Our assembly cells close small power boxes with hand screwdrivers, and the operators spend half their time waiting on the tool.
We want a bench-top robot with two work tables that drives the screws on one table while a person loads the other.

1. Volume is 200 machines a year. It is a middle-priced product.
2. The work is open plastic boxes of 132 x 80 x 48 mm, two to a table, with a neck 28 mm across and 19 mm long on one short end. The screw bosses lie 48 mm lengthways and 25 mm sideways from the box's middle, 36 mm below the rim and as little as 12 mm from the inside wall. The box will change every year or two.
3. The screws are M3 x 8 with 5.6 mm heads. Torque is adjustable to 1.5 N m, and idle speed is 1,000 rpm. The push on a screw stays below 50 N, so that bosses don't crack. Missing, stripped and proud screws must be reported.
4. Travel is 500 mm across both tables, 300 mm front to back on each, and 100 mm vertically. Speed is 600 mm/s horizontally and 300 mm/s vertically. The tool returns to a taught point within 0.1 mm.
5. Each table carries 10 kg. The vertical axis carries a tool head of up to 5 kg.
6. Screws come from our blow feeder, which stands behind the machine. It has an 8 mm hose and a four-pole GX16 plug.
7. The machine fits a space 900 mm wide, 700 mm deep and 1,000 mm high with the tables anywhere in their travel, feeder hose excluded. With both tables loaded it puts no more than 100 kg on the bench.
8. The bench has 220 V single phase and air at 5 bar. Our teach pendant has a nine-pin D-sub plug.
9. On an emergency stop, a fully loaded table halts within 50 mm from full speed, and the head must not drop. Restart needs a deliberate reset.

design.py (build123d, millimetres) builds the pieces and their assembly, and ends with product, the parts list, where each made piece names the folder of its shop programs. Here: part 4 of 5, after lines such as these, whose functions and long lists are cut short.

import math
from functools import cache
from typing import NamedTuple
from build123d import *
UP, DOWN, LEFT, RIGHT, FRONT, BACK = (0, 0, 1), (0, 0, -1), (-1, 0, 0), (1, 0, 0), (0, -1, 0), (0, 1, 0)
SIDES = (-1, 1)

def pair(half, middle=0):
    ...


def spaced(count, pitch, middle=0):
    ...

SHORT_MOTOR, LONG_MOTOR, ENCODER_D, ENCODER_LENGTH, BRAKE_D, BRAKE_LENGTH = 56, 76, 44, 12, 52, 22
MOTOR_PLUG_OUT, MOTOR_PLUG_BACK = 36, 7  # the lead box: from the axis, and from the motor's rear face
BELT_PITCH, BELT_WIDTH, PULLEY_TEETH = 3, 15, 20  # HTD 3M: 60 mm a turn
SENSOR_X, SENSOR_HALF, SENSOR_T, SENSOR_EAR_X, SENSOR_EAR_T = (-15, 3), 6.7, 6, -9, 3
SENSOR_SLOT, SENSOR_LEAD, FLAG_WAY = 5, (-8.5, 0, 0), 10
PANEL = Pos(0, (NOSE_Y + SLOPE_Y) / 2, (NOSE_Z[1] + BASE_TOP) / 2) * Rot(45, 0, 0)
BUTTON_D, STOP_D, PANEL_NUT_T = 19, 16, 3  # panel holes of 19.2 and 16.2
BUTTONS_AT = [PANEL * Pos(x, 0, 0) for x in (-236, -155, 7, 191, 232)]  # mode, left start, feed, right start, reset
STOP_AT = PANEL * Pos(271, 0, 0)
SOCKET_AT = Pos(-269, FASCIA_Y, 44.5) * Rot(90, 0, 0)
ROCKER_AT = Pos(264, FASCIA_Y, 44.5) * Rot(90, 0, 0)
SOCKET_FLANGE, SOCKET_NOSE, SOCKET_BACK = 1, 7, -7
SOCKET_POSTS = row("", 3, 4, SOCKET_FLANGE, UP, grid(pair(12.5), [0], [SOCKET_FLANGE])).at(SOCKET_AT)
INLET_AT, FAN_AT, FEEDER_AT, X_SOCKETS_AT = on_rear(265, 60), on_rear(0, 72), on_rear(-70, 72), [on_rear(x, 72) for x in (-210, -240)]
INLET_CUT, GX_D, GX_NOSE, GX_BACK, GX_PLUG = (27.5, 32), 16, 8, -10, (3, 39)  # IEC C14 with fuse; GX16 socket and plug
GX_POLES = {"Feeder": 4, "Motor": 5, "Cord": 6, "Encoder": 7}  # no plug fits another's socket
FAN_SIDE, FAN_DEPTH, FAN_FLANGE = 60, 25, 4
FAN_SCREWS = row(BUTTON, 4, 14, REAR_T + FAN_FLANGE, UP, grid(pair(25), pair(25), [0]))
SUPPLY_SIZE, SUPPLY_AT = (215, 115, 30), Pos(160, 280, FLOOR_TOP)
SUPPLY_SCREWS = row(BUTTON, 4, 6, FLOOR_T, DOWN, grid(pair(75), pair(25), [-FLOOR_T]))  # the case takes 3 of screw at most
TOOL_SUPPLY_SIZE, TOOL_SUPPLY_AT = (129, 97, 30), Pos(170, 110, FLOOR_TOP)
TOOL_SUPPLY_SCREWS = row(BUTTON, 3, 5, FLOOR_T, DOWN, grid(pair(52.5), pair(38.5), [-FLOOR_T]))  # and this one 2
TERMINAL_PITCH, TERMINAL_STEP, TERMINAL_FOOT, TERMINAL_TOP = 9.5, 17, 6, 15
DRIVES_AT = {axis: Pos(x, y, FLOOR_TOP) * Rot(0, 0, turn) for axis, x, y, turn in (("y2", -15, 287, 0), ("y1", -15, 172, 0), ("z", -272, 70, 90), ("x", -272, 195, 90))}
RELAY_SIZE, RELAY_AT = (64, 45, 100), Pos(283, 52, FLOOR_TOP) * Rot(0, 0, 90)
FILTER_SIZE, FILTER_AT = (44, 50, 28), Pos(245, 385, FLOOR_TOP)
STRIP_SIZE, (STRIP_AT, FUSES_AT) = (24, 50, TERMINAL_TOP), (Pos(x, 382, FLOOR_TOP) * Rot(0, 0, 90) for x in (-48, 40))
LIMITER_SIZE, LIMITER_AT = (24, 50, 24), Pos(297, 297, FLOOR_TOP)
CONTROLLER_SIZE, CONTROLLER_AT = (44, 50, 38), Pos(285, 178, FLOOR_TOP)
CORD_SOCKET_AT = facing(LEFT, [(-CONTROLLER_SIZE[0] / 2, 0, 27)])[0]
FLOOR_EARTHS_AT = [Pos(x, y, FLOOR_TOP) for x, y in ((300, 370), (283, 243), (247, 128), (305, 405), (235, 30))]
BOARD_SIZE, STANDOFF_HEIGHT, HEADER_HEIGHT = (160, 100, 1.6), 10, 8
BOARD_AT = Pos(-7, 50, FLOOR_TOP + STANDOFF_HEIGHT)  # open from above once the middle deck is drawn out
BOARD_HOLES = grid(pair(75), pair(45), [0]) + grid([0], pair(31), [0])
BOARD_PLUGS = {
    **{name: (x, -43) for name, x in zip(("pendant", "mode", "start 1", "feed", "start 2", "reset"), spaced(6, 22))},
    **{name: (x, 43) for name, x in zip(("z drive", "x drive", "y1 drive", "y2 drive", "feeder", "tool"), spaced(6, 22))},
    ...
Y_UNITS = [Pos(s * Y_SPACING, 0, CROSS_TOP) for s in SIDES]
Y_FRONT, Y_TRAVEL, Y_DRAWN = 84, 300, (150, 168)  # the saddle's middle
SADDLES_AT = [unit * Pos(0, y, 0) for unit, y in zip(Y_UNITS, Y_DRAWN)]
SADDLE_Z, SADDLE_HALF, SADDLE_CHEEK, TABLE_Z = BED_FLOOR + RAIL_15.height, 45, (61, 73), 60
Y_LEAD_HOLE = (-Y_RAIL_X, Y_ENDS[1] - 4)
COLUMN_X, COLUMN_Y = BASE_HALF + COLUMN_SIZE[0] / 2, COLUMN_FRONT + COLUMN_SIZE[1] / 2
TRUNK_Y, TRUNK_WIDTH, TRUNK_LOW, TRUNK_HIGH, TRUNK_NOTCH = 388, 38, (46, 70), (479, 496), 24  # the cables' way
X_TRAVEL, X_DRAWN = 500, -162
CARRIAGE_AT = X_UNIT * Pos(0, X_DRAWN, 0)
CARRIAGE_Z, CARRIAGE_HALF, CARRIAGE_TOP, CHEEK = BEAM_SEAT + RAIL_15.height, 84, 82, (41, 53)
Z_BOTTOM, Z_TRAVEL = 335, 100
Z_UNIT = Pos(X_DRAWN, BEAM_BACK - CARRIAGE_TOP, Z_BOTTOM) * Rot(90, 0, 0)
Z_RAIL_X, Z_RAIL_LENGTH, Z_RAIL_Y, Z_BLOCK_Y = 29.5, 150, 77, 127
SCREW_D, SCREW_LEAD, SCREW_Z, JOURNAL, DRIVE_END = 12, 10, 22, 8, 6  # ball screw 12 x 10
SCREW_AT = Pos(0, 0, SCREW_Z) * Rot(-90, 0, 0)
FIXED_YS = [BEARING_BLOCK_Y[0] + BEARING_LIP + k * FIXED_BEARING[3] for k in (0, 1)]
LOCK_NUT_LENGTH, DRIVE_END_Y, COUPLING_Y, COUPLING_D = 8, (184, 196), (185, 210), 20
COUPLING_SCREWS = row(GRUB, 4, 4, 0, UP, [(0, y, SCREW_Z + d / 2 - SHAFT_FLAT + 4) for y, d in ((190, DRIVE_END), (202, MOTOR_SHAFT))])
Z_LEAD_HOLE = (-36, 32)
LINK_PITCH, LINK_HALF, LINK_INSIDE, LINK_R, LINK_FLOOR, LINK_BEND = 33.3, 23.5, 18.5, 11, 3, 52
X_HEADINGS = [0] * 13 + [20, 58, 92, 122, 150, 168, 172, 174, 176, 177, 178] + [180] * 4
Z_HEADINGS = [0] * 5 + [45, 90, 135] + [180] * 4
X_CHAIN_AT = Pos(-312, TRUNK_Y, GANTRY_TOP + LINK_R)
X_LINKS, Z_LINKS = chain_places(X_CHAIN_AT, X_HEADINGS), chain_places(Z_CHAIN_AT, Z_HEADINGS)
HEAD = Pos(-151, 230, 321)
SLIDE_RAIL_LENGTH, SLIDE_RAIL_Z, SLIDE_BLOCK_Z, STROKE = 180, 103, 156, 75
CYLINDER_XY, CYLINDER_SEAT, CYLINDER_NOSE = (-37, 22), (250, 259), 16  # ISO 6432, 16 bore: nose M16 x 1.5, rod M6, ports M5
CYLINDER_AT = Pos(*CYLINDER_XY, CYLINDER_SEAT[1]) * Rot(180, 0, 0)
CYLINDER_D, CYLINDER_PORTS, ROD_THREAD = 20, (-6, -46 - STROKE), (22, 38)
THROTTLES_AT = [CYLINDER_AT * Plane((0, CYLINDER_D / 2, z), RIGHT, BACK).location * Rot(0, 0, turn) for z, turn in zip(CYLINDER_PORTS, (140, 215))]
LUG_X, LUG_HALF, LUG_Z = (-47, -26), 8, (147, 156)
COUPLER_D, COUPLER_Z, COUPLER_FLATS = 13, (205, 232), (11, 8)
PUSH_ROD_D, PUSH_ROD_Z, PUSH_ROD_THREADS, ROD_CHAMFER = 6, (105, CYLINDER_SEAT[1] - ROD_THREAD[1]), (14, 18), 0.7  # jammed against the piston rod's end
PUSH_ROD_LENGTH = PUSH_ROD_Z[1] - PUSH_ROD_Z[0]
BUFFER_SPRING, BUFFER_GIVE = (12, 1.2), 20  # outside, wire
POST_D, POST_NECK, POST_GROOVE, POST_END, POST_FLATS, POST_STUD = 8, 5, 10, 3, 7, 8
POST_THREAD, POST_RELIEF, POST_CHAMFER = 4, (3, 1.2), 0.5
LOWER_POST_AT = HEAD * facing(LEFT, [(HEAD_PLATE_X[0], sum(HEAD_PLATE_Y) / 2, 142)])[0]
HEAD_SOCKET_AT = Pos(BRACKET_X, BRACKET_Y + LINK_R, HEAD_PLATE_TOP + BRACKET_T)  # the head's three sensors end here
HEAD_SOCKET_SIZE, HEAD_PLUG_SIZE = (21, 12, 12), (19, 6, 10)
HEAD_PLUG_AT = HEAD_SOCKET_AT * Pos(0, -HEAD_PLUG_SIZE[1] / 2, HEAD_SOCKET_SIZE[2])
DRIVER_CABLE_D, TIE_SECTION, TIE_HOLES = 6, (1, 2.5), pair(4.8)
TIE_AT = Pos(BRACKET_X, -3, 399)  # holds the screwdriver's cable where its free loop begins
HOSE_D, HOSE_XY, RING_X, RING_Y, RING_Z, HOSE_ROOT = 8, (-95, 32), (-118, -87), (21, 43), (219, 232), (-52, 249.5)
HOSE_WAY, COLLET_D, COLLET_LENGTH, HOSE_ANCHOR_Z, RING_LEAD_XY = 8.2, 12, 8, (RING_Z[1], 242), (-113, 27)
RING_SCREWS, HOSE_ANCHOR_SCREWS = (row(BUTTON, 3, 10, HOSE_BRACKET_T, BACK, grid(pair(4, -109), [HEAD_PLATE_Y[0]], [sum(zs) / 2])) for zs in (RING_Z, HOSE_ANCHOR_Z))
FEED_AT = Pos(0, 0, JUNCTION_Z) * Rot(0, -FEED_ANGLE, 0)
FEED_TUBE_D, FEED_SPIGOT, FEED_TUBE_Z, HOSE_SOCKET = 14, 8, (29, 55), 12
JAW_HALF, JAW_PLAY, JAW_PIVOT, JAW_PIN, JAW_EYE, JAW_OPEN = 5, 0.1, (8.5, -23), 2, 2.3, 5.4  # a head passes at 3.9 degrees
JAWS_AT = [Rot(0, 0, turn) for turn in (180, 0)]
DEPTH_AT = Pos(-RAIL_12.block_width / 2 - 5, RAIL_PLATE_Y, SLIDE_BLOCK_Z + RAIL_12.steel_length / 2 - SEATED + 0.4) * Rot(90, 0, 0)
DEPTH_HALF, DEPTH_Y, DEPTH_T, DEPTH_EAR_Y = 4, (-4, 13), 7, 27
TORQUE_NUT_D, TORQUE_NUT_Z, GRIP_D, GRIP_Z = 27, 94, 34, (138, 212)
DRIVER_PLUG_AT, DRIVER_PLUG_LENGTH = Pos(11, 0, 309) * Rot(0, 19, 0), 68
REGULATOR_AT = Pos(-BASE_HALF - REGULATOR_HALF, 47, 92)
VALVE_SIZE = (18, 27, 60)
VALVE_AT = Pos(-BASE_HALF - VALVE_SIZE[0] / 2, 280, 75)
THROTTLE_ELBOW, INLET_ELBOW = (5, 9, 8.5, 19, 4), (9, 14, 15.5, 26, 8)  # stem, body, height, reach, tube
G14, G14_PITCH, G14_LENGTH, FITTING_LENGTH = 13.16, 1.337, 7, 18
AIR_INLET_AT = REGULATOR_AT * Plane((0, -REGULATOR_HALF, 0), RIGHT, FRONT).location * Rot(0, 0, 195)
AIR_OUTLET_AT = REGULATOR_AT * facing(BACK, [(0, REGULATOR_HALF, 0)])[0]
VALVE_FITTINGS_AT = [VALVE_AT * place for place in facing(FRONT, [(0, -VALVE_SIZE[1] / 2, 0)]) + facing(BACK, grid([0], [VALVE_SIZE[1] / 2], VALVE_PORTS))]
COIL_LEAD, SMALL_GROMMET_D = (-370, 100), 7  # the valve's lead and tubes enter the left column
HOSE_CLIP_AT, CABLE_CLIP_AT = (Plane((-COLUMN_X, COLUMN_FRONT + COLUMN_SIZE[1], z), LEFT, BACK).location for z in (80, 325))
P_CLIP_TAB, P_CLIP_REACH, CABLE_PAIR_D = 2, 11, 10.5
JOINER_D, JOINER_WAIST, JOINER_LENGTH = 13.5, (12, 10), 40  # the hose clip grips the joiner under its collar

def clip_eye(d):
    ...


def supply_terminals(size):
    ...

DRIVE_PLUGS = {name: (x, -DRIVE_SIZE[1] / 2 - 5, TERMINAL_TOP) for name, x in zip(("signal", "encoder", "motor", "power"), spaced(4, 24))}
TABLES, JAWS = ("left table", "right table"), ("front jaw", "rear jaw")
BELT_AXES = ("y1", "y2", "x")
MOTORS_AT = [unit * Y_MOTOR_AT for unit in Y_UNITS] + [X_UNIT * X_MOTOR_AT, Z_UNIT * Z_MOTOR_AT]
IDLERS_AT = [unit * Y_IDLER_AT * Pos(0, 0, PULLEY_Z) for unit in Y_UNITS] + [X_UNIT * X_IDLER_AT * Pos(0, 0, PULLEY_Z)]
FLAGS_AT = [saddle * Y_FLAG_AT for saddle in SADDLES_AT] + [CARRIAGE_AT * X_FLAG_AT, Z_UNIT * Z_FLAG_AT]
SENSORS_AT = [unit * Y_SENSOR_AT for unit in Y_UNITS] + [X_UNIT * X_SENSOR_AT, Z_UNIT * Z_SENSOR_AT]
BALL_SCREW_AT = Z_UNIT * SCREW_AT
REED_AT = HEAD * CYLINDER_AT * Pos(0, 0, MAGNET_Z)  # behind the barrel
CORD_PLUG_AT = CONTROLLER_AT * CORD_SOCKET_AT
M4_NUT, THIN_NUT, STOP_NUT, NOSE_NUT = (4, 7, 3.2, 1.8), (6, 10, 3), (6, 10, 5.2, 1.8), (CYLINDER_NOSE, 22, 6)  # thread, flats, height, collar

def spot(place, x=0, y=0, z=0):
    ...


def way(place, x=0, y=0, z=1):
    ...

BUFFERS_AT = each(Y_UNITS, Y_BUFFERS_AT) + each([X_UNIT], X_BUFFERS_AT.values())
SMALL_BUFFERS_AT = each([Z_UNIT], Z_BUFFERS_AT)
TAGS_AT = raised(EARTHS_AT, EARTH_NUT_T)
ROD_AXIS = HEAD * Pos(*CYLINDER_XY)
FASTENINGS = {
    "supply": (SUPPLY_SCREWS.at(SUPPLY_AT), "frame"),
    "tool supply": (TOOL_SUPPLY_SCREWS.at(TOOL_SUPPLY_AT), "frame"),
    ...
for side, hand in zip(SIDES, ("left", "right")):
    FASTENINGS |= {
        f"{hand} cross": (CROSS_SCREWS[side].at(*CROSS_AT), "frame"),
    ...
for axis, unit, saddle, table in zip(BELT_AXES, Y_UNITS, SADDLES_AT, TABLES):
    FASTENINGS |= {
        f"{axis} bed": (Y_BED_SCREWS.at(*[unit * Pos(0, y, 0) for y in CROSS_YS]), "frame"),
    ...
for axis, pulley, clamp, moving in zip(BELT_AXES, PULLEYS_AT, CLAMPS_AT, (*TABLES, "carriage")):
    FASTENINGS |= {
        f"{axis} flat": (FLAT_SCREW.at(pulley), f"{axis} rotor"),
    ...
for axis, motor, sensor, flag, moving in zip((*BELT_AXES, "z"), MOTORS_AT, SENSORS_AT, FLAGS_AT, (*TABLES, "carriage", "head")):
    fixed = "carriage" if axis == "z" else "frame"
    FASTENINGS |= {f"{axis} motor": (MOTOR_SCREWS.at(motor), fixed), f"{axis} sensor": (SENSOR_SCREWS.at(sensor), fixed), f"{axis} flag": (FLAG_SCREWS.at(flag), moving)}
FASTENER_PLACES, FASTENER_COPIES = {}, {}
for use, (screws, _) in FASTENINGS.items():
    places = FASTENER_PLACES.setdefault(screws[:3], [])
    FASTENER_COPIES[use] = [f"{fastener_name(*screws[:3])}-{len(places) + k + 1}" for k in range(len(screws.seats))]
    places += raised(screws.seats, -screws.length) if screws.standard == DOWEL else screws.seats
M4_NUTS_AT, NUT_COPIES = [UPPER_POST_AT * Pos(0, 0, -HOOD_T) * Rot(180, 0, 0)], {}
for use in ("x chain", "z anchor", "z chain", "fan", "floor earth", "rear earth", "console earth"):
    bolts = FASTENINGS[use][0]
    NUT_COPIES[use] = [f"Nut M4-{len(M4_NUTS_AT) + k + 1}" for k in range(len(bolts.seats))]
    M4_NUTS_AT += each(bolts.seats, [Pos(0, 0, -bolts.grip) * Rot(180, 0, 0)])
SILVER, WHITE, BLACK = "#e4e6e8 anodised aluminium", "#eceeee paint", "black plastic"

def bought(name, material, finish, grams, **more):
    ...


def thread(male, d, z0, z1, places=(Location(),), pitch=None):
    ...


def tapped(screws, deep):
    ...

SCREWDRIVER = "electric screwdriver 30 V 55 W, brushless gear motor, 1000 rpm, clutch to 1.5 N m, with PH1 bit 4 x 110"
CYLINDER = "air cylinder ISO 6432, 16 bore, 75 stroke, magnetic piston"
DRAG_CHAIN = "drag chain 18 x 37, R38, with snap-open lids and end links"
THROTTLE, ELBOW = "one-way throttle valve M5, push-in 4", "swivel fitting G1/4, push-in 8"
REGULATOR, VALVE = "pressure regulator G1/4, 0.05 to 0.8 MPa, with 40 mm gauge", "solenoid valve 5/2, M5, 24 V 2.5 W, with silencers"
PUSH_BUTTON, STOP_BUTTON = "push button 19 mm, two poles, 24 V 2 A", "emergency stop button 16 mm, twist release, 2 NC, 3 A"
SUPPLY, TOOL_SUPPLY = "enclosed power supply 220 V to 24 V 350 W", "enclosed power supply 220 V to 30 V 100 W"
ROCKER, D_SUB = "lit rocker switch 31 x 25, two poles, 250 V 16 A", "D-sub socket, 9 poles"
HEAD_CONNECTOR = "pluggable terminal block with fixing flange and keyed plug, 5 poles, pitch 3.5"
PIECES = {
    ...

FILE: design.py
    "Coupling": bought("slit shaft coupling 20 x 25, bores 6 and 8", "aluminium", "aluminium", 17, threads=thread(False, 4, 2, -3.5, COUPLING_SCREWS.within(SCREW_AT * Pos(0, 0, COUPLING_Y[0])).seats)),
    "X chain link": bought(DRAG_CHAIN, "PA6", BLACK, 11),
    "Z chain link": bought(DRAG_CHAIN, "PA6", BLACK, 11),
    "Chain end": bought(DRAG_CHAIN, "PA6", BLACK, 9),
    "Home sensor": bought("slotted photo sensor 24 V, NPN, 5 mm slot", "PC", BLACK, 3),
    "Driver housing": bought(SCREWDRIVER, "ABS", "#0f5a72 plastic", 520),
    "Driver plate": bought(SCREWDRIVER, "ABS", "#d5dade plastic", 2),
    "Driver switch": bought(SCREWDRIVER, "ABS", "red plastic", 1),
    "Driver nose": bought(SCREWDRIVER, "steel", BLACK, 90),
    "Driver spindle": bought(SCREWDRIVER, "steel", "steel", 58),
    "Bit": bought(SCREWDRIVER, "steel", "steel", 12),
    "Driver socket": bought(SCREWDRIVER, "zinc", "chrome", 14),
    "Driver plug": bought(SCREWDRIVER, "PVC", BLACK, 9),
    "Driver hanger": bought(SCREWDRIVER, "steel", "steel", 1),
    "Ring sensor": bought("inductive ring sensor 24 V, NPN, 9 mm eye", "ABS", "#ecebe4 plastic", 25, threads=tapped(RING_SCREWS, 8)),
    "Depth sensor": bought("flat inductive sensor 8 wide, side face, 24 V, NPN, range 1.5 mm", "PBT", "#c9ccce plastic", 3),
    "Head socket": bought(HEAD_CONNECTOR, "PA6", "grey plastic", 6),
    "Head plug": bought(HEAD_CONNECTOR, "PA6", "grey plastic", 3),
    "Hose collet": bought("push-in collet cartridge for 8 mm tube, through bore", "brass", "nickel", 3),
    "Cylinder": bought(CYLINDER, "stainless steel", "stainless steel", 80,
                       threads=thread(True, CYLINDER_NOSE, 0, 17) + thread(False, 5, 0, -5, [CYLINDER_AT.inverse() * place for place in THROTTLES_AT])),
    "Cylinder rod": bought(CYLINDER, "stainless steel", "chrome", 33, threads=thread(True, PUSH_ROD_D, *ROD_THREAD)),
    "Cylinder nut": bought("thin nut M16 x 1.5", "steel", "zinc steel", 10, threads=thread(False, CYLINDER_NOSE, 0, NOSE_NUT[2])),
    "Reed switch": bought("reed switch 24 V for round cylinders", "PA6", "#c9ccce plastic", 2),
    "Switch band": bought("cable tie 4.8 x 120", "PA6", "#c9ccce plastic", 0.3, flexible=True),
    "Cable tie": bought("cable tie 2.5 x 100", "PA6", BLACK, 0.2, flexible=True),
    "Throttle stem": bought(THROTTLE, "brass", "nickel", 6, threads=thread(True, 5, 0, -4)),
    "Throttle elbow": bought(THROTTLE, "PBT", BLACK, 2),
    "Regulator": bought(REGULATOR, "aluminium", "black paint", 150, threads=thread(False, G14, 0, -9, [REGULATOR_AT.inverse() * place for place in (AIR_INLET_AT, AIR_OUTLET_AT)], G14_PITCH)),
    "Regulator knob": bought(REGULATOR, "POM", BLACK, 18),
    "Regulator ring": bought(REGULATOR, "POM", "red plastic", 2),
    "Gauge": bought(REGULATOR, "steel", "black paint", 68),
    "Gauge dial": bought(REGULATOR, "aluminium", "white paint", 4),
    "Inlet stem": bought(ELBOW, "brass", "nickel", 22, threads=thread(True, G14, 0, -G14_LENGTH, pitch=G14_PITCH)),
    "Inlet elbow": bought(ELBOW, "PBT", BLACK, 5),
    "Outlet fitting": bought("push-in fitting G1/4 for 4 mm tube", "brass", "nickel", 18, threads=thread(True, G14, 0, -G14_LENGTH, pitch=G14_PITCH)),
    "Valve": bought(VALVE, "aluminium", "aluminium", 63, threads=thread(False, 5, 0, -5, [VALVE_AT.inverse() * place for place in VALVE_FITTINGS_AT])),
    "Valve coil": bought(VALVE, "PA6", BLACK, 58),
    "Valve fitting": bought("push-in fitting M5 for 4 mm tube", "brass", "nickel", 6, threads=thread(True, 5, 0, -4)),
    "Hose clip": bought("nylon P-clip 12 mm, 10 wide, M4", "PA6", BLACK, 1),
    "Hose joiner": bought("push-in joiner for 8 mm tube, through bore", "brass", "nickel", 22),
    "Cable clip": bought("nylon P-clip 10 mm, 10 wide, M4", "PA6", BLACK, 1),
    "Button": bought(PUSH_BUTTON, "stainless steel", "stainless steel", 22, threads=thread(True, BUTTON_D, 0, -16, pitch=1)),
    "Blue button cap": bought(PUSH_BUTTON, "PC", "#1478dc plastic", 2),
    "Green button cap": bought(PUSH_BUTTON, "PC", "#1ec8a0 plastic", 2),
    "Button nut": bought("panel nut M19 x 1", "brass", "nickel", 4, threads=thread(False, BUTTON_D, 0, PANEL_NUT_T, pitch=1)),
    "Stop button": bought(STOP_BUTTON, "PA6", "aluminium", 12, threads=thread(True, STOP_D, 0, -10, pitch=1)),
    "Stop button head": bought(STOP_BUTTON, "PC", "#d2202a plastic", 8),
    "Panel nut": bought("panel nut M16 x 1", "brass", "nickel", 3, threads=thread(False, STOP_D, 0, PANEL_NUT_T, pitch=1)),
    "Power switch": bought(ROCKER, "PA6", BLACK, 11),
    "Power rocker": bought(ROCKER, "PC", "#d2201e plastic", 4),
    "Pendant socket": bought(D_SUB, "steel", "nickel", 6),
    "Pendant socket insert": bought(D_SUB, "PBT", "#16284a plastic", 1),
    "Socket post": bought("D-sub jack post M3", "brass", "nickel", 1, threads=thread(True, 3, 0, -SOCKET_POSTS.length)),
    "Standoff": bought("hexagon standoff M3 x 10, tapped through", "brass", "brass", 2, threads=thread(False, 3, 0, STANDOFF_HEIGHT)),
    "Mains inlet": bought("IEC C14 inlet 250 V with 4 A slow fuse", "PA6", BLACK, 18),
    # The feeder brings its own plug
    **{f"{use} socket": bought(f"circular socket GX16, {poles} poles, 5 A", "zinc", "nickel", 10,
                               threads=thread(True, GX_D, 0, GX_BACK, pitch=1) + ([] if use == "Feeder" else thread(True, GX_D, 2, GX_NOSE, pitch=1)))
       for use, poles in GX_POLES.items() if use != "Cord"},
    **{f"{use} plug": bought(f"circular plug GX16, {poles} poles, 5 A, with cord grip", "zinc", "nickel", 24, threads=thread(False, GX_D, GX_PLUG[0], GX_NOSE, pitch=1))
       for use, poles in GX_POLES.items() if use != "Feeder"},
    "Small grommet": bought("rubber grommet 7 x 4 for a 6 mm wall", "rubber", "black rubber", 0.4),
    "Trunk grommet": bought("oblong rubber grommet 38 x 24", "rubber", "black rubber", 2.5),
    "Fan": bought("fan 60 x 25, 24 V 2 W", "PBT", BLACK, 64),
    "Power supply": bought(SUPPLY, "aluminium", "aluminium", 740, threads=tapped(SUPPLY_SCREWS, 4)),
    "Power supply terminals": bought(SUPPLY, "PBT", BLACK, 20),
    "Tool supply": bought(TOOL_SUPPLY, "aluminium", "aluminium", 320, threads=tapped(TOOL_SUPPLY_SCREWS, 4)),
    "Tool supply terminals": bought(TOOL_SUPPLY, "PBT", BLACK, 20),
    "Stepper drive": bought("closed-loop stepper driver 20 to 50 V, 5 A peak", "aluminium", "black paint", 280),
    "Stop relay": bought("safety relay 24 V, two channels, monitored reset, force-guided 8 A contacts: two instant, two delayed 0.3 s", "PBT", "yellow plastic", 350),
    "Inrush limiter": bought("inrush current limiter 24 V 16 A", "PBT", "grey plastic", 60),
    "Driver controller": bought("screwdriver controller 30 V 3 A, with start input, torque-reached output and GX16 cord socket", "ABS", BLACK, 110,
                                threads=thread(True, GX_D, 2, GX_NOSE, [CORD_SOCKET_AT], 1)),
    "Fuse block": bought("fused terminal block, two poles, three ways with fuses of 0.5, 2 and 0.5 A", "PA6", "grey plastic", 40),
    "Mains filter": bought("potted mains filter 250 V 6 A", "PBT", "grey plastic", 110),
    "Terminal block": bought("distribution terminal block, two feeds and a common minus, four ways with 5 A fuses", "PA6", "grey plastic", 40),
    "Earth tag": bought("ring terminal M4", "copper", "tin", 1),
    "Yellow box": bought("power box, the work", "ABS", "#f5b80a plastic", 75, prop=True),
    "Blue box": bought("power box, the work", "ABS", "#0a5ad2 plastic", 75, prop=True),
    "Box module": bought("power box, the work", "ABS", BLACK, 120, prop=True),
}
PIECES["Lower spring post"]["threads"] = thread(True, POST_THREAD, -POST_RELIEF[1], -POST_STUD)
PIECES["Head plate"]["threads"] = thread(False, POST_THREAD, 0, -POST_STUD - 1, [HEAD.inverse() * LOWER_POST_AT])
PIECES["Push rod"]["threads"] = thread(True, PUSH_ROD_D, 0, PUSH_ROD_THREADS[0]) + thread(True, PUSH_ROD_D, PUSH_ROD_LENGTH - PUSH_ROD_THREADS[1], PUSH_ROD_LENGTH)
PIECES["Rod coupler"]["threads"] = thread(False, PUSH_ROD_D, 0, COUPLER_Z[1] - COUPLER_Z[0])


# ---------------------------------------------------------------- bodies and joints
def numbered(name, *numbers):
    return [f"{name}-{k}" for k in numbers]


def nth(k, *names):
    return [f"{name}-{k}" for name in names]


def share(name, count, k=1):
    """The k-th set of so many copies."""
    return numbered(name, *range((k - 1) * count + 1, k * count + 1))


SCREWDRIVER_CASE = nth(1, "Driver housing", "Driver switch", "Driver nose", "Driver socket", "Driver plug", "Driver hanger") + share("Driver plate", 2)
BOXES = ["Yellow box-1", *share("Blue box", 3)]
BODIES = {
    "frame": [],
    **{table: nth(k, "Y saddle", "Y belt clamp", "Clamp plate", "Home flag", "Table", "Fixture plate", "Left bar", "Right bar")
       + share("Y block", 2, k) + share("Cross bar", 4, k) + share("Box module", 2, k) + BOXES[2 * k - 2:2 * k] for k, table in enumerate(TABLES, 1)},
    "carriage": nth(1, "X carriage", "X belt clamp", "Z bed", "Z foot", "Bearing block", "Bearing retainer", "Z motor plate", "Z cover", "Motor hood", "Chain mast",
                    "Upper spring post", "Balance spring", "Z motor", "Z brake", "Z encoder", "Loose bearing outer ring")
    + ["Clamp plate-3", "Home flag-3", "Home sensor-4"] + share("X block", 4) + share("Z rail", 2) + share("Fixed bearing outer ring", 2)
    + share("Small buffer", 4) + share("Small buffer stud", 4) + numbered("Chain end", 2, 3) + ["Nut M4-1"],
    "head": nth(1, "Z saddle", "Ball nut", "Head plate", "Rail plate", "Slide rail", "Cylinder mount", "Cylinder", "Cylinder nut", "Chain bracket", "Hose bracket",
                "Ring sensor", "Lower spring post", "Nozzle holder", "Nozzle", "Feed tube", "Cable tie",
                "Hose anchor", "Depth sensor", "Reed switch", "Switch band", "Head socket", "Head plug")
    + nth(4, "Home flag", "Chain end")
    + [copy for name in ("Z block", "Hose collet", "Throttle stem", "Throttle elbow", "Jaw spring", "Jaw pin") for copy in share(name, 2)],
    "piston": nth(1, "Cylinder rod", "Rod lock nut", "Rod coupler", "Push rod", "Rod stop nut", "Buffer spring"),
    "driver": nth(1, "Slide block", "Slide plate", "Driver clamp", "Push lug", "Guide bush", "Stop sleeve") + SCREWDRIVER_CASE,  # the sleeve only stands on the bush
    "spindle": nth(1, "Driver spindle", "Bit"),
    "front jaw": ["Jaw-1"],
    "rear jaw": ["Jaw-2"],
    "y1 rotor": nth(1, "Y motor shaft", "Pulley"),
    "y2 rotor": nth(2, "Y motor shaft", "Pulley"),
    "x rotor": ["X motor shaft-1", "Pulley-3"],
    "z rotor": nth(1, "Z motor shaft", "Coupling", "Ball screw", "Bearing lock nut", "Loose bearing inner ring", "Circlip") + share("Fixed bearing inner ring", 2),
    **{f"{axis} idler": [f"Idler-{k}", *share("Idler bearing outer ring", 2, k)] for k, axis in enumerate(BELT_AXES, 1)},
}
for use, (_, body) in FASTENINGS.items():
    BODIES[body] += FASTENER_COPIES[use] + NUT_COPIES.get(use, [])


def joint(name, kind, on, moves, place, axis=None, **more):
    return {"name": name, "type": kind, "on": on, "moves": moves, "at": spot(place), "axis": list(axis or way(place)), **more}


TABLE_OUT = {"y1": Y_FRONT - Y_DRAWN[0]}
JOINTS = [
    *[joint(axis, "slide", "frame", table, saddle * Pos(0, 0, SADDLE_Z), BACK, range=[Y_FRONT - y, Y_FRONT + Y_TRAVEL - y])
      for axis, table, saddle, y in zip(BELT_AXES, TABLES, SADDLES_AT, Y_DRAWN)],
    joint("x", "slide", "frame", "carriage", CARRIAGE_AT * Pos(0, 0, CARRIAGE_Z), RIGHT, range=list(pair(X_TRAVEL / 2, -X_DRAWN))),
    joint("z", "slide", "carriage", "head", BALL_SCREW_AT * Pos(0, 0, Z_BLOCK_Y), UP, range=[-Z_TRAVEL, 0], after={"x": -HEAD.position.X}),
    joint("stroke", "slide", "head", "piston", HEAD * CYLINDER_AT, DOWN, range=[0, STROKE], after=TABLE_OUT),
    joint("buffer", "slide", "piston", "driver", ROD_AXIS * Pos(0, 0, LUG_Z[0]), UP, range=[0, BUFFER_GIVE], after=TABLE_OUT | {"stroke": STROKE}),
    joint("spindle", "hinge", "driver", "spindle", HEAD * Pos(0, 0, TORQUE_NUT_Z), DOWN),
    *[joint(jaw, "hinge", "head", jaw, HEAD * place * Pos(0, *JAW_PIVOT), way(place, 1, 0, 0), range=[0, JAW_OPEN]) for jaw, place in zip(JAWS, JAWS_AT)],
    *[joint(f"{axis} rotor", "hinge", "frame", f"{axis} rotor", motor) for axis, motor in zip(BELT_AXES, MOTORS_AT)],
    *[joint(f"{axis} idler", "hinge", "frame", f"{axis} idler", idler) for axis, idler in zip(BELT_AXES, IDLERS_AT)],
    joint("z rotor", "hinge", "carriage", "z rotor", BALL_SCREW_AT * Pos(0, 0, FIXED_YS[1])),
]
COUPLES = [{"follows": "z rotor", "drive": "z", "ratio": -360 / SCREW_LEAD, "between": ["Ball screw-1", "Ball nut-1"], "unit": True}]
for k, (axis, belt, clamp) in enumerate(zip(BELT_AXES, ("Y belt-1", "Y belt-2", "X belt-1"), ("Y belt clamp-1", "Y belt clamp-2", "X belt clamp-1")), 1):
    COUPLES += [{"follows": f"{axis} rotor", "drive": axis, "ratio": 360 / (PULLEY_TEETH * BELT_PITCH), "between": [f"Pulley-{k}", clamp], "belt": belt},
                {"follows": f"{axis} idler", "drive": f"{axis} rotor", "between": [f"Idler-{k}", f"Pulley-{k}"], "belt": belt}]

# Each drag chain is a row of hinged links, closed at its last pin
X_CHAIN = ["frame", *[f"x link {k}" for k in range(1, len(X_LINKS) - 1)], "carriage"]
Z_CHAIN = ["carriage", *[f"z link {k}" for k in range(1, len(Z_LINKS) - 1)], "head"]
LOOPS = []
for piece, chain, links, headings in (("X chain link", X_CHAIN, X_LINKS, X_HEADINGS), ("Z chain link", Z_CHAIN, Z_LINKS, Z_HEADINGS)):
    for k in range(1, len(chain) - 1):
        bend = headings[k] - headings[k - 1]
        BODIES[chain[k]] = [f"{piece}-{k}"]
        JOINTS.append(joint(chain[k], "hinge", chain[k - 1], chain[k], links[k], way(links[k], 0, -1, 0), range=[-bend, LINK_BEND - bend], limp=True))
    LOOPS.append({"between": chain[-2:], "at": spot(links[-1]), "axis": way(links[-1], 0, -1, 0)})

DOWEL_HOLDERS = {
    **{f"{hand.lower()} {use} dowels": f"{hand} side member-1" for hand in ("Left", "Right") for use in ("column", "cross")},
    "left beam dowels": "Beam-1", "right beam dowels": "Beam-1", "y1 dowels": "Y saddle-1", "y2 dowels": "Y saddle-2",
    "z dowels": "X carriage-1", "holder dowels": "Rail plate-1", "collar dowel": "Slide plate-1",
}
JOINS = [
    *[[f"Idler axle-{k}", holder, "press"] for k, holder in enumerate(("Y idler yoke-1", "Y idler yoke-2", "X idler block-1"), 1)],
    *[[ring, f"Idler-{k}", "press"] for k in (1, 2, 3) for ring in share("Idler bearing outer ring", 2, k)],
    *[[dowel, holder, "press"] for use, holder in DOWEL_HOLDERS.items() for dowel in FASTENER_COPIES[use]],
    *[[dowel, holder, "press"] for axis in BELT_AXES[:2] for dowel, holder in zip(FASTENER_COPIES[f"{axis} bed dowels"], numbered("Cross member", 1, 3))],
    ["Hose collet-1", "Feed tube-1", "press"],
    ["Hose collet-2", "Hose anchor-1", "press"],
    *[[pin, "Nozzle-1", "press"] for pin in share("Jaw pin", 2)],
    ["Loose bearing outer ring-1", "Z foot-1", "press"],
    ["Guide bush-1", "Push lug-1", "press"],
    ["Driver clamp-1", "Driver nose-1", "clamp"],
    ["Hose joiner-1", "Hose clip-1", "clamp"],
    *[["Switch band-1", held, "tie"] for held in ("Cylinder-1", "Reed switch-1")],
    ["Cable tie-1", "Chain bracket-1", "tie"],
    ["Power switch-1", "Console-1", "snap"],
    ["Circlip-1", "Ball screw-1", "snap"],
    *[[box, f"Fixture plate-{k // 2 + 1}", "rests"] for k, box in enumerate(BOXES)],
]


# ---------------------------------------------------------------- cables and tubes
BEND = 3.3  # radius, in diameters
CABLE, GREY_CABLE, AIR_TUBE = "black rubber", "grey rubber", "#e8ecec plastic"
LIVE, NEUTRAL, EARTH, PLUS = "brown plastic", "blue plastic", "#8fb818 plastic", "red plastic"


def laid(d, corners, body="frame"):
    """Straight runs between the corners, with a bend at each."""
    corners = [Vector(*corner) for corner in corners]
    ways = [(b - a).normalized() for a, b in zip(corners, corners[1:])]
    marks = [(corners[0], ways[0])]
    for corner, before, after in zip(corners[1:], ways, ways[1:]):
        half = math.radians(before.get_angle(after)) / 2
        reach = max(BEND * d * math.tan(half), d / 2)
        crown = [(corner + (after - before).normalized() * reach * math.tan(half / 2), (before + after).normalized())] if half > 0.4 else []
        marks += [(corner - before * reach, before), *crown, (corner + after * reach, after)]
    return [[body, [round(v, 2) for v in point], [round(v, 3) for v in heading]] for point, heading in marks + [(corners[-1], ways[-1])]]


def hung(body, *points):
    """A free loop through all points but the first and the last, which give its headings."""
    points = [Vector(*point) for point in points]
    return [[body, [round(v, 2) for v in b], [round(v, 3) for v in ((c - b).normalized() + (b - a).normalized()).normalized()]] for a, b, c in zip(points, points[1:], points[2:])]


def cable(d, finish, *corners):
    return {"d": d, "finish": finish, "through": laid(d, corners)}


def down_to(terminal, level):
    return [(*terminal[:2], level), terminal]


def up_from(terminal, level):
    return down_to(terminal, level)[::-1]


def jumper(d, finish, start, end, level, *via):
    return cable(d, finish, *up_from(start, level), *[(x, y, level) for x, y in via], *down_to(end, level))


def board_plug(name):
    return spot(BOARD_AT, *BOARD_PLUGS[name], BOARD_SIZE[2] + HEADER_HEIGHT)


def drive_plug(axis, name):
    return spot(DRIVES_AT[axis], *DRIVE_PLUGS[name])


def side_terminal(place, size, side, y):
    return spot(place, side * (size[0] / 2 + 4), y, TERMINAL_TOP)


def motor_lead(k, x, out=0):
    return spot(MOTORS_AT[k], x, -MOTOR_PLUG_OUT - out, MOTOR_PLUG_BACK - (LONG_MOTOR if k == 2 else SHORT_MOTOR))


SUPPLY_TERMINALS = [spot(SUPPLY_AT, *p) for p in supply_terminals(SUPPLY_SIZE)]  # L, N, earth, three minus, three plus
TOOL_TERMINALS = [spot(TOOL_SUPPLY_AT, *p) for p in supply_terminals(TOOL_SUPPLY_SIZE)]
EARTH_TAGS = [spot(place, 0, 12, 4) for place in TAGS_AT]
MOTOR_LEADS = (("motor", 6, 4), ("encoder", 4.5, -2))  # plug, diameter, place on the lead box


def mains_wires():
    wires = []
    for k, (side, colour) in enumerate(zip(SIDES, (LIVE, NEUTRAL))):
        line, load = (side_terminal(FILTER_AT, FILTER_SIZE, end, 8 * side - 8) for end in (1, -1))
        inlet, switch_in, switch_out = spot(INLET_AT, 7 * side, 3, -28), spot(ROCKER_AT, 5, 5.5 * side, -22), spot(ROCKER_AT, -5, 5.5 * side, -22)
        level = 66 + 4 * k
        wires += [
            cable(2.5, colour, inlet, (inlet[0], 410, inlet[2]), *down_to(line, inlet[2])),
            cable(2.5, colour, switch_in, (switch_in[0], 0, switch_in[2]), (240, 14, level), (240, 348, level), *down_to(load, level)),
            cable(2.5, colour, switch_out, (switch_out[0], -4, switch_out[2]), (230, 10, level), *down_to(TOOL_TERMINALS[k], level)),
            jumper(2.5, colour, TOOL_TERMINALS[k], SUPPLY_TERMINALS[k], level, (235, 110), (235, 200)),
        ]
    pin, (main, supply, tool, to_rear, to_console, rear, console) = spot(INLET_AT, 0, 7, -28), EARTH_TAGS
    return wires + [cable(2.5, EARTH, pin, (pin[0], 408, pin[2]), *down_to(main, pin[2])),
                    cable(2.5, EARTH, rear, *down_to(to_rear, rear[2])),
                    jumper(2.5, EARTH, supply, SUPPLY_TERMINALS[2], 56),
                    jumper(2.5, EARTH, tool, TOOL_TERMINALS[2], 56),
                    jumper(2.5, EARTH, to_console, console, 50)]


def power_wires():
    """The 24 V and 30 V rails and the stop circuit."""
    board, tool_in, tool_out, coil, drives_out, drives_in = (side_terminal(RELAY_AT, RELAY_SIZE, 1, -y) for y in spaced(6, 6.5))
    stop, reset = (side_terminal(RELAY_AT, RELAY_SIZE, -1, y) for y in (8, 16))
    fused_relay, fused_board, *fused_fan = (side_terminal(FUSES_AT, STRIP_SIZE, 1, y) for y in (-14, 0, *pair(3, 14)))
    feeds, minus = (side_terminal(STRIP_AT, STRIP_SIZE, 1, y) for y in (-14, 0))
    tool_minus, signals, tool_plus = (side_terminal(CONTROLLER_AT, CONTROLLER_SIZE, side, y) for side, y in ((-1, -17), (-1, 17), (1, -17)))
    fan = [spot(FAN_AT, -26, y, -FAN_DEPTH) for y in pair(1, -15)]
    return [
        jumper(3.5, PLUS, SUPPLY_TERMINALS[8], side_terminal(LIMITER_AT, LIMITER_SIZE, -1, 8), 58),
        jumper(3.5, PLUS, side_terminal(LIMITER_AT, LIMITER_SIZE, 1, -8), drives_in, 72),
        jumper(6, PLUS, drives_out, feeds, 80, (285, 200), (90, 352)),
        jumper(3.5, CABLE, SUPPLY_TERMINALS[3], minus, 62, (80, 345)),
        jumper(7, CABLE, SUPPLY_TERMINALS[6], side_terminal(FUSES_AT, STRIP_SIZE, -1, 0), 70, (100, 335)),
        *[cable(1.5, colour, lead, *down_to(terminal, lead[2])) for colour, lead, terminal in zip((PLUS, CABLE), fan, fused_fan)],
        jumper(4, CABLE, fused_board, board_plug("power"), 75),
        jumper(3, CABLE, fused_relay, coil, 75, (100, 352), (280, 210)),
        jumper(4, GREY_CABLE, board_plug("relay"), board, 79),
        jumper(2.5, PLUS, TOOL_TERMINALS[6], tool_in, 60),
        jumper(2.5, PLUS, tool_out, tool_plus, 66),
        jumper(2.5, CABLE, TOOL_TERMINALS[5], tool_minus, 62),
        jumper(4, GREY_CABLE, board_plug("tool"), signals, 76, (150, 195)),
        cable(4, GREY_CABLE, spot(STOP_AT, z=-27), spot(STOP_AT, z=-55), *down_to(stop, 60)),
        cable(3, GREY_CABLE, spot(BUTTONS_AT[4], 0, 3, -30), spot(BUTTONS_AT[4], 0, 3, -50), *down_to(reset, 74)),
    ]


def base_wires():
    feeder, coil = spot(FEEDER_AT, z=GX_BACK), spot(VALVE_AT, -11, -25, VALVE_SIZE[2] / 2 + 11)
    wires = [cable(4, GREY_CABLE, feeder, (feeder[0], 400, feeder[2]), (-15, 360, feeder[2]), (-15, 150, feeder[2]), *down_to(board_plug("feeder"), feeder[2]))]
    for axis, y in zip(DRIVES_AT, spaced(4, 11)):
        wires += [jumper(4, CABLE, side_terminal(STRIP_AT, STRIP_SIZE, -1, y), drive_plug(axis, "power"), 65),
                  jumper(4, GREY_CABLE, board_plug(f"{axis} drive"), drive_plug(axis, "signal"), 80)]
    for name, place in zip(("mode", "start 1", "feed", "start 2", "reset"), BUTTONS_AT):
        wires.append(cable(3, GREY_CABLE, spot(place, z=-30), spot(place, z=-48), *down_to(board_plug(name), 74)))
    wires.append(cable(4, GREY_CABLE, spot(SOCKET_AT, z=SOCKET_BACK), spot(SOCKET_AT, z=-45), *down_to(board_plug("pendant"), 62)))
    for (name, d, x), socket, side in zip(MOTOR_LEADS, X_SOCKETS_AT, SIDES):
        level, held = motor_lead(0, x)[2], CABLE_CLIP_AT * Pos(*clip_eye(CABLE_PAIR_D)) * Pos(side * (CABLE_PAIR_D - d) / 2, 0, 0)
        wires += [cable(d, CABLE, motor_lead(0, x), motor_lead(0, x, 30), *down_to(drive_plug("y1", name), level + 6)),
                  cable(d, CABLE, motor_lead(1, x), motor_lead(1, x, 30 + x), *down_to(drive_plug("y2", name), level + 6)),
                  cable(d, CABLE, motor_lead(2, x), motor_lead(2, x, 22), spot(held, y=30), spot(held, y=-16), (-238 + x, 520, 116), spot(socket, z=67), spot(socket, z=GX_PLUG[1])),
                  cable(d, CABLE, spot(socket, z=GX_BACK), spot(socket, z=-70), *down_to(drive_plug("x", name), socket.position.Z))]
    for k, (axis, unit) in enumerate(zip(BELT_AXES, Y_UNITS)):
        hole, plug, level = spot(unit, Y_LEAD_HOLE[0], Y_LEAD_HOLE[1] + 1.2), board_plug(f"{axis} home"), 76
        wires.append(cable(2.5, GREY_CABLE, (*hole[:2], spot(SENSORS_AT[k])[2] - SENSOR_HALF), (*hole[:2], level), (hole[0], 365, level),
                           (-150 + 4 * k, 250, level), (-150 + 4 * k, 140, level), *down_to(plug, level)))
    wires.append(cable(3, CABLE, coil, (*coil[:2], COIL_LEAD[1]), (coil[0], TRUNK_Y - 12, COIL_LEAD[1]),
                       (coil[0], TRUNK_Y - 12, 64), (-306, TRUNK_Y - 12, 64), (-306, 100, 64), *down_to(board_plug("valve"), 64)))
    lead = spot(SENSORS_AT[2], *SENSOR_LEAD)
    wires.append(cable(2.5, GREY_CABLE, lead, (-COLUMN_X, *lead[1:]), (-COLUMN_X, lead[1], 200), (-COLUMN_X, TRUNK_Y - 8, 160), (-COLUMN_X, TRUNK_Y - 8, 66),
                       (-310, TRUNK_Y - 8, 66), (-310, 120, 66), *down_to(board_plug("x home"), 66)))
    return wires


def through_chain(chain, links, across, up):
    return [[body, spot(link, LINK_PITCH / 2, across, up), way(link, 1, 0, 0)] for body, link in zip(chain, links)]

def trunk(d, lane, lead):
    """From the corners of a lead in the base, or a port of the valve, up the left column and through the X chain."""
    y, up, last = TRUNK_Y + lane[0], lane[1], lead[-1]
    riser, aisle, low = -COLUMN_X - 5 - up, -292 + lane[0], 56 - up
    foot = [(aisle, *last[1:]), (aisle, 280, last[2]), (aisle, y, low), (riser, y, low)] if len(lead) > 1 else [(last[0], y, last[2])]
    corners = [*lead, *foot, (riser, y, TRUNK_HIGH[0] - 3 + up / 2), (-320, y, X_CHAIN_AT.position.Z + up), spot(X_LINKS[0], 2, *lane)]
    return laid(d, corners) + through_chain(X_CHAIN, X_LINKS, *lane)


def to_carriage(d, finish, lane, lead, *corners, spare=()):
    out, turn, level = spot(X_LINKS[-1], LINK_PITCH, *lane), spot(X_LINKS[-1], 76, *lane), corners[0][2]
    loop = [out, turn, (*turn[:2], level), *spare]
    return {"d": d, "finish": finish, "through": trunk(d, lane, lead) + laid(d, [*loop, (corners[0][0], loop[-1][1], level), *corners], "carriage")}


def to_head(d, finish, lane, z_lane, lead, drop, *corners, free=()):
    out, turn, entry = spot(X_LINKS[-1], LINK_PITCH, *lane), spot(X_LINKS[-1], 76 + lane[0], *lane), spot(Z_LINKS[0], 0, z_lane)
    over = 657 - lane[1]
    loop = [out, turn, (turn[0], 330 - lane[0] / 2, over), (*entry[:2], over), entry]
    down = spot(Z_LINKS[-1], LINK_PITCH, z_lane)
    return {"d": d, "finish": finish, "through": trunk(d, lane, lead) + laid(d, loop, "carriage")
            + through_chain(Z_CHAIN, Z_LINKS, z_lane, 0) + laid(d, [down, (*down[:2], drop), *corners], "head") + hung("head", corners[-1], *free)}


def gantry_cables():
    sensor = SENSORS_AT[3] * Pos(*SENSOR_LEAD)
    home = [spot(Z_UNIT, *p) for p in ((-14.5, 268, -12), (-36, 258, -12), (Z_LEAD_HOLE[0], 243, Z_LEAD_HOLE[1]), (Z_LEAD_HOLE[0], 199, Z_LEAD_HOLE[1]))]
    low, high = (HEAD * place * Pos(0, 0, THROTTLE_ELBOW[2]) for place in THROTTLES_AT)
    plug, tie, sensors = HEAD * DRIVER_PLUG_AT, HEAD * TIE_AT, spot(HEAD * HEAD_PLUG_AT, z=HEAD_PLUG_SIZE[2])
    ports, mouth = [spot(fitting, z=6) for fitting in VALVE_FITTINGS_AT], [THROTTLE_ELBOW[3] + x for x in (8, 0, -9, -10)]
    cord = [spot(CORD_PLUG_AT, z=GX_PLUG[1]), spot(CORD_PLUG_AT, z=60), (120, 170, 80)]
    return [
        to_carriage(6, CABLE, (10.6, 0), up_from(drive_plug("z", "motor"), 74), motor_lead(3, 5), spare=[(-82, 398, 616), (-82, 440, 626)]),
        to_carriage(4.5, CABLE, (5.1, 0), up_from(drive_plug("z", "encoder"), 69), motor_lead(3, -1.5)),
        to_carriage(2.5, CABLE, (15.1, -4), up_from(board_plug("brake"), 64), motor_lead(3, -7)),
        to_carriage(2.5, GREY_CABLE, (15.1, 0), up_from(board_plug("z home"), 60), *home, spot(sensor, z=-24), spot(sensor)),
        to_head(DRIVER_CABLE_D, CABLE, (-0.4, 0), 2, cord, spot(tie, z=-34)[2], spot(tie, z=-34), spot(tie, z=12), (-113, 228, 784), (-84, 228, 815), (-56, 230, 786),
                spot(plug, z=DRIVER_PLUG_LENGTH + 42), spot(plug, z=DRIVER_PLUG_LENGTH)),
        to_head(4.5, GREY_CABLE, (-5.9, 0), -3.5, up_from(board_plug("head"), 62), 650, *down_to(sensors, 622)),
        to_head(4, AIR_TUBE, (-14.6, 0), 14.5, [ports[2]], 666, (-215, 269, 666), free=[(-238, 253, 665), (-233, 235, 671), *[spot(high, x) for x in mouth]]),
        to_head(4, AIR_TUBE, (-10.4, 0), 10, [ports[1]], 661.5, (-205, 269, 661.5), free=[(-228, 258, 649), (-226, 240, 618), *[spot(low, x) for x in mouth]]),
        cable(4, AIR_TUBE, spot(AIR_OUTLET_AT, z=6), spot(AIR_OUTLET_AT, z=50), spot(VALVE_FITTINGS_AT[0], z=50), ports[0]),
    ]


def head_leads():
    """From the head's socket to its three sensors."""
    depth, reed, ring = (spot(HEAD * HEAD_SOCKET_AT, x, 3, HEAD_SOCKET_SIZE[2]) for x in spaced(3, 7))
    eye, switch, top = spot(HEAD * DEPTH_AT, 0, DEPTH_Y[1], DEPTH_T - 1), spot(REED_AT, 0, -11.5, 10), HEAD * Pos(*RING_LEAD_XY, RING_Z[1])
    run = [*up_from(ring, 643), (-225, 271, 643)]
    return [
        {"d": 2.5, "finish": GREY_CABLE, "through": laid(2.5, [*up_from(eye, 618), *down_to(depth, 618)], "head")},
        {"d": 3, "finish": CABLE, "through": laid(3, [switch, (*switch[:2], 652), *down_to(reed, 652)], "head")},
        {"d": 4.5, "finish": GREY_CABLE, "through": laid(4.5, run, "head") + hung("head", run[-1], (-258, 266, 632), (-272, 260, 602), *[spot(top, z=z) for z in (18, 10, 0, -1)])},
    ]


def feed_hose():
    """From the nozzle to the joiner behind the left column, where the screw feeder's hose meets it."""
    eye, clip = HEAD * Pos(*HOSE_XY), spot(HOSE_CLIP_AT, *clip_eye(JOINER_WAIST[0]))
    rise = hung("head", *[spot(HEAD * FEED_AT, z=FEED_TUBE_Z[1] + z) for z in (-HOSE_SOCKET - 1, -HOSE_SOCKET, 0, 8)], (-212, 241, 396), (-236, 254, 466),
                *[spot(eye, z=z) for z in (RING_Z[0] - 8, RING_Z[0], *[HOSE_ANCHOR_Z[1] + z for z in (3, 50, 51)])])
    slack = [["carriage", [-240, 340, 680], list(BACK)], ["frame", [-240, 700, 500], list(DOWN)]]  # the free loop between the anchor and the clip
    tail = hung("frame", slack[-1][1], (-282, 615, 290), (-335, 500, 190), (clip[0] + 3, clip[1] + 6, clip[2] + 68), *[(*clip[:2], clip[2] + z) for z in (35, 22, 1, 0)])
    return {"d": HOSE_D, "finish": "clear", "through": rise + slack + tail}


# ---------------------------------------------------------------- order of assembly
def put(names, source=None, travel=60):
    names = [names] if isinstance(names, str) else names
    return {"put": names, "from": list(source), "travel": travel} if source else {"put": names}


def screw_in(*uses):
    return [put(FASTENER_COPIES[use], way(FASTENINGS[use][0].seats[0]), FASTENINGS[use][0].length + FASTENINGS[use][0].sink + 8) for use in uses]


def built(name, steps, source, travel):
    return [{"group": name, "steps": steps}, put(f"@{name}", source, travel)]


def bolt_on(use):
    return [*screw_in(use), put(NUT_COPIES[use], way(FASTENINGS[use][0].seats[0], z=-1), 30)]


def earth_steps(use, numbers, *path):
    """The stud and its serrated nut, then the tag and its lock nut."""
    return screw_in(use) + [{"put": names, "path": [list(move) for move in path]} for names in (numbered("Earth nut", *numbers), numbered("Earth tag", *numbers), NUT_COPIES[use])]


def buffer_step(k, name="Buffer", places=BUFFERS_AT):
    return put(nth(k, name, f"{name} stud"), way(places[k - 1]), 20)


def sensor_steps(axis, k):
    return [put(f"Home sensor-{k}", way(SENSORS_AT[k - 1]), 20), *screw_in(f"{axis} sensor")]


def flag_steps(axis, k):
    return [put(f"Home flag-{k}", way(FLAGS_AT[k - 1]), 30), *screw_in(f"{axis} flag")]


def belt_drive_steps(axis, k, kind, holder):
    """The k-th belt axis: the clamp goes on the belt at the bench, the belt over the motor's pulley, and the idler into its loop."""
    n, motor, idler = (k if kind == "Y" else 1), MOTORS_AT[k - 1], IDLERS_AT[k - 1]
    out, back, beside = way(idler), way(idler, z=-1), way(idler, 1, 0, 0)
    rings = ("Idler bearing inner ring", "Idler bearing outer ring")
    wheel = [put(f"Idler-{k}"), put(nth(2 * k - 1, *rings), back, 20), put(f"Idler spacer-{k}", out, 20), put(nth(2 * k, *rings), out, 20)]
    return [
        *built(f"{axis} motor", [put(nth(n, f"{kind} motor", f"{kind} motor shaft", f"{kind} encoder")), put(f"Pulley-{k}", out, 30), *screw_in(f"{axis} flat", f"{axis} jam")], back, 60),
        *screw_in(f"{axis} motor"),
        *built(f"{axis} belt", [put(f"{kind} belt-{n}"), put(f"{kind} belt clamp-{n}", out, 40), put(f"Clamp plate-{k}", beside, 20), *screw_in(f"{axis} clamp plate")], out, 80),
        *built(f"{axis} idler", [put(holder), put(f"Idler axle-{k}", back, 40), *built(f"{axis} wheel", wheel, back, 30), put(f"E-clip-{k}", way(idler, -1, 0, 0), 30),
                                 *([buffer_step(2 * k - 1)] if kind == "Y" else [])], out, 80),
        *screw_in(f"{axis} idler"),
    ]


def y_unit_steps(axis, k):
    bed = [put(f"Y bed-{k}"), put(share("Y rail", 2, k), UP), *screw_in(f"{axis} rails"), *belt_drive_steps(axis, k, "Y", f"Y idler yoke-{k}")]
    return [
        *screw_in(f"{axis} bed dowels"), *built(f"{axis} bed", bed, UP, 140), *screw_in(f"{axis} bed"), put(share("Y block", 2, k), BACK, 300),
        *built(f"{axis} saddle", [put(f"Y saddle-{k}"), *flag_steps(axis, k)], UP, 60), *screw_in(f"{axis} blocks", f"{axis} clamp"),
        put(f"Y front cap-{k}", FRONT), *screw_in(f"{axis} front cap", f"{axis} tension"),
        *built(f"{axis} rear cap", [put(f"Y rear cap-{k}"), buffer_step(2 * k), *sensor_steps(axis, k)], BACK, 60), *screw_in(f"{axis} rear cap"),
        put(f"Y cover-{k}", UP), *screw_in(f"{axis} cover front", f"{axis} cover rear", f"{axis} dowels"),
        put(f"Table-{k}", UP), *screw_in(f"{axis} table"),
        put(f"Fixture plate-{k}", UP), *screw_in(f"{axis} fixture"),
        put(share("Cross bar", 4, k) + nth(k, "Left bar", "Right bar"), UP), *screw_in(f"{axis} cross bars", f"{axis} side bars"),
    ]


def base_steps():
    frame = [put("Left side member-1"), put("Trunk grommet-1", RIGHT), *screw_in("left cross dowels"), put(share("Cross member", 3), RIGHT),
             *built("right side", [put("Right side member-1"), *screw_in("right cross dowels")], RIGHT, 60), *screw_in("left cross", "right cross")]
    rear = [put("Rear panel-1"), put("Mains inlet-1", BACK), put("Fan-1", FRONT), *screw_in("inlet"),
            *[put(nut, way(FAN_AT, math.copysign(1, seat.position.X), 0, 0), 20) for nut, seat in zip(NUT_COPIES["fan"], FAN_SCREWS.seats)], *screw_in("fan"),
            put(nth(1, "Feeder socket", "Motor socket", "Encoder socket"), BACK), put(numbered("Panel nut", 2, 3, 4), FRONT), *earth_steps("rear earth", [6], (0, -40, 0))]
    console = [put("Console-1"), *earth_steps("console earth", [7], (0, 0, 20), (0, 40, 0)),
               put(share("Button", 5) + share("Blue button cap", 4) + ["Green button cap-1"], way(PANEL)),
               put(nth(1, "Stop button", "Stop button head"), way(PANEL)), put(share("Button nut", 5) + ["Panel nut-1"], way(PANEL, z=-1)),
               put(nth(1, "Power switch", "Power rocker"), FRONT), put(nth(1, "Pendant socket", "Pendant socket insert"), FRONT), put(share("Socket post", 2), FRONT)]
    return [
        put("Floor-1"), *earth_steps("floor earth", range(1, len(FLOOR_EARTHS_AT) + 1), (0, 0, 30)),
        put(nth(1, "Power supply", "Power supply terminals", "Tool supply", "Tool supply terminals"), UP),
        put(nth(1, "Stop relay", "Mains filter", "Terminal block", "Fuse block", "Inrush limiter", "Driver controller") + share("Stepper drive", 4) + share("Standoff", len(BOARD_HOLES)), UP),
        *screw_in("supply", "tool supply", "drives", "ears", "standoffs"), put("Cord plug-1", LEFT, 20),
        put("Controller board-1", UP), *screw_in("board"),
        *built("base frame", frame, UP, 110), *screw_in("left floor", "right floor"),
        put(share("Foot", 4) + share("Foot stud", 4), DOWN),
        *y_unit_steps("y1", 1), *y_unit_steps("y2", 2),
        *built("rear panel", rear, BACK, 80), *screw_in("left rear", "right rear"),
        *built("console", console, FRONT, 80), *screw_in("console"),
        put("Console cap-1", LEFT), put("Console cap-2", RIGHT), *screw_in("left console cap", "left lap", "right console cap", "right lap"),
    ]


def gantry_steps():
    beam = [put("Beam-1"), *screw_in("left beam dowels", "right beam dowels"), put(share("X rail", 2), FRONT), *screw_in("x rails"), *belt_drive_steps("x", 3, "X", "X idler block-1"), put(share("X block", 4), LEFT, 280),
            *built("x carriage", [put("X carriage-1"), *flag_steps("x", 3)], FRONT, 60), *screw_in("x blocks", "x clamp")]
    return [
        *screw_in("left column dowels", "right column dowels"),
        *built("left column", [put("Left column-1"), put(share("Small grommet", 3), FRONT, 20), buffer_step(5), *sensor_steps("x", 3)], LEFT, 60), *screw_in("left column"),
        *built("beam", beam, RIGHT, 60), *screw_in("left beam"),
        *built("right column", [put("Right column-1"), buffer_step(6)], RIGHT, 60), *screw_in("right column", "right beam", "x tension"),
        put("Beam cover-1", FRONT), *screw_in("left beam cover", "right beam cover"),
        put(share("Column cap", 2), UP), *screw_in("left column cap", "right column cap"),
    ]


def z_unit_steps():
    fixed, loose = ([f"{use} bearing inner ring", f"{use} bearing outer ring"] for use in ("Fixed", "Loose"))
    housing = [put("Bearing block-1"), put(nth(1, *fixed), UP), put(nth(2, *fixed), UP), put("Bearing retainer-1", UP), *screw_in("retainer"), *sensor_steps("z", 4)]
    spindle = [put("Z saddle-1"), put(nth(1, "Ball screw", "Ball nut"), UP, 220), *screw_in("ball nut"), *flag_steps("z", 4),
               *built("fixed bearing", housing, UP, 80), put("Bearing lock nut-1", UP), put("Coupling-1", UP)]
    hood = [put("Motor hood-1"), put("Upper spring post-1", LEFT), put("Nut M4-1", RIGHT, 20)]
    buffers = [buffer_step(k, "Small buffer", SMALL_BUFFERS_AT) for k in range(1, len(SMALL_BUFFERS_AT) + 1)]
    return [
        *screw_in("z dowels"),
        *built("z bed", [put("Z bed-1"), put(share("Z rail", 2), FRONT), *screw_in("z rails"), put(share("Z block", 2), UP, 120)], FRONT, 60), *screw_in("z bed"),
        *built("ball screw", spindle, FRONT, 80), *screw_in("bearing block", "z blocks"),
        *built("z foot", [put("Z foot-1"), put(nth(1, *loose), UP), *buffers[:2]], DOWN, 40), *screw_in("z foot"), put("Circlip-1", DOWN, 20),
        *built("z motor plate", [put("Z motor plate-1"), *buffers[2:]], UP, 60), *screw_in("z plate"),
        put(nth(1, "Z motor", "Z motor shaft", "Z brake", "Z encoder"), UP), *screw_in("z motor", "coupling"),
        put("Z cover-1", FRONT), *screw_in("z cover low", "z cover high"),
        *built("hood", hood, UP, 130), *screw_in("left hood", "right hood"),
        *built("mast", [put("Chain mast-1"), put("Chain end-2", UP), *bolt_on("x chain"), put("Chain end-3", FRONT), *bolt_on("z anchor")], BACK, 100), *screw_in("mast"),
    ]


def head_steps():
    nozzle = [put("Nozzle-1"), put("Jaw spring-1", FRONT), put("Jaw spring-2", BACK), put("Jaw-1", FRONT), put("Jaw-2", BACK), put(share("Jaw pin", 2), RIGHT, 30),
              *built("feed tube", [put("Feed tube-1"), put("Hose collet-1", way(FEED_AT))], way(FEED_AT), 60), *screw_in("feed tube")]
    guide = [put("Hose bracket-1"), put("Ring sensor-1", FRONT), *built("hose anchor", [put("Hose anchor-1"), put("Hose collet-2", UP)], UP, 40), *screw_in("ring sensor", "hose anchor")]
    slide = [put("Slide plate-1"), *screw_in("collar dowel"), put("Driver clamp-1", FRONT), *screw_in("collar"),
             *built("push lug", [put("Push lug-1"), put("Guide bush-1", DOWN)], LEFT, 40), *screw_in("lug")]
    cylinder = [put("Cylinder mount-1"), put(nth(1, "Cylinder", "Cylinder rod"), UP), put("Cylinder nut-1", DOWN), put("Rod lock nut-1", DOWN), put("Rod coupler-1", DOWN),
                put("Push rod-1", DOWN), put("Stop sleeve-1", DOWN, 120), put("Buffer spring-1", DOWN, 120), put(share("Throttle stem", 2) + share("Throttle elbow", 2), FRONT),
                put("Reed switch-1", BACK), {"put": ["Switch band-1"], "in_place": "tied"}]
    bracket = [put("Chain bracket-1"), put(nth(1, "Head socket", "Head plug"), BACK), *screw_in("head socket"), put("Chain end-4", BACK), *bolt_on("z chain")]
    head = [
        put("Head plate-1"), put("Lower spring post-1", LEFT), put("Rail plate-1", FRONT), *screw_in("rail plate"),
        put("Slide rail-1", FRONT), *screw_in("slide rail"), put("Slide block-1", UP, 140),
        put("Depth sensor-1", FRONT), *screw_in("depth sensor", "holder dowels"), put("Nozzle holder-1", DOWN), *screw_in("holder"),
        *built("slide", slide, FRONT, 60), *screw_in("slide"),
        *built("cylinder", cylinder, UP, 180), *screw_in("mount"), put("Rod stop nut-1", DOWN),
        *built("hose guide", guide, LEFT, 60), *screw_in("hose bracket"),
        *built("nozzle", nozzle, DOWN, 60), *screw_in("nozzle"),
    ]
    return [
        *built("head", head, FRONT, 100), *screw_in("head"), put("Balance spring-1", LEFT),
        put(SCREWDRIVER_CASE + BODIES["spindle"], UP, 300), *screw_in("pinch"),
        *built("chain bracket", bracket, UP, 60), *screw_in("chain bracket"),
    ]


def chain_steps(piece, links):
    """Each link's cheeks are sprung open over the pins of the next."""
    return [{"put": [link], "in_place": "opened"} for link in share(piece, len(links) - 2)]


def supply_line_steps():
    regulator = [put(nth(1, "Regulator", "Regulator knob", "Regulator ring", "Gauge", "Gauge dial")), put(nth(1, "Inlet stem", "Inlet elbow"), FRONT), put("Outlet fitting-1", BACK)]
    valve = [put(nth(1, "Valve", "Valve coil")), put("Valve fitting-1", FRONT), put(numbered("Valve fitting", 2, 3), BACK)]
    return [
        put("Chain end-1", UP), *screw_in("x anchor"), *chain_steps("X chain link", X_LINKS), *chain_steps("Z chain link", Z_LINKS),
        {"put": ["Cable tie-1"], "in_place": "tied"},
        *built("regulator", regulator, LEFT, 60), *built("valve", valve, LEFT, 60), *built("hose clip", [put("Hose clip-1"), put("Hose joiner-1", UP)], BACK, 60), put("Cable clip-1", BACK), *screw_in("regulator", "valve", "clips"),
    ]


def closing_steps():
    """Decks and column covers go on once every lead is laid and tested."""
    return [put(share("Side deck", 2) + ["Middle deck-1"], BACK, 480), *screw_in("decks"), put(nth(1, "Motor plug", "Encoder plug"), BACK),
            put("Column cover-1", RIGHT, 20), put("Column cover-2", LEFT, 20), *screw_in("left column cover", "right column cover")]


def rolled(chain, headings, travel):
    """The hinges' angles when a drag chain's moving end has gone so far."""
    def span(turn, angles):
        return LINK_PITCH * sum(turn(math.radians(angle)) for angle in angles)

    crown, last = min(range(len(headings)), key=lambda k: abs(headings[k] - 90)), len(headings) - 1
    shift, stretch = travel / 2 / LINK_PITCH, 1
    for _ in range(60):
        marks = [min(max(crown + (k - crown - shift) / stretch, 0), last - 1) for k in range(1, last)]
        new = [0, *[headings[int(s)] + (headings[int(s) + 1] - headings[int(s)]) * (s % 1) for s in marks], 180]
        shift -= (span(math.cos, new) - span(math.cos, headings) - travel) / 2 / LINK_PITCH
        stretch -= 0.8 * (span(math.sin, new) / span(math.sin, headings) - 1)
    return {chain[k]: round(new[k] - new[k - 1] - headings[k] + headings[k - 1], 3) for k in range(1, last)}
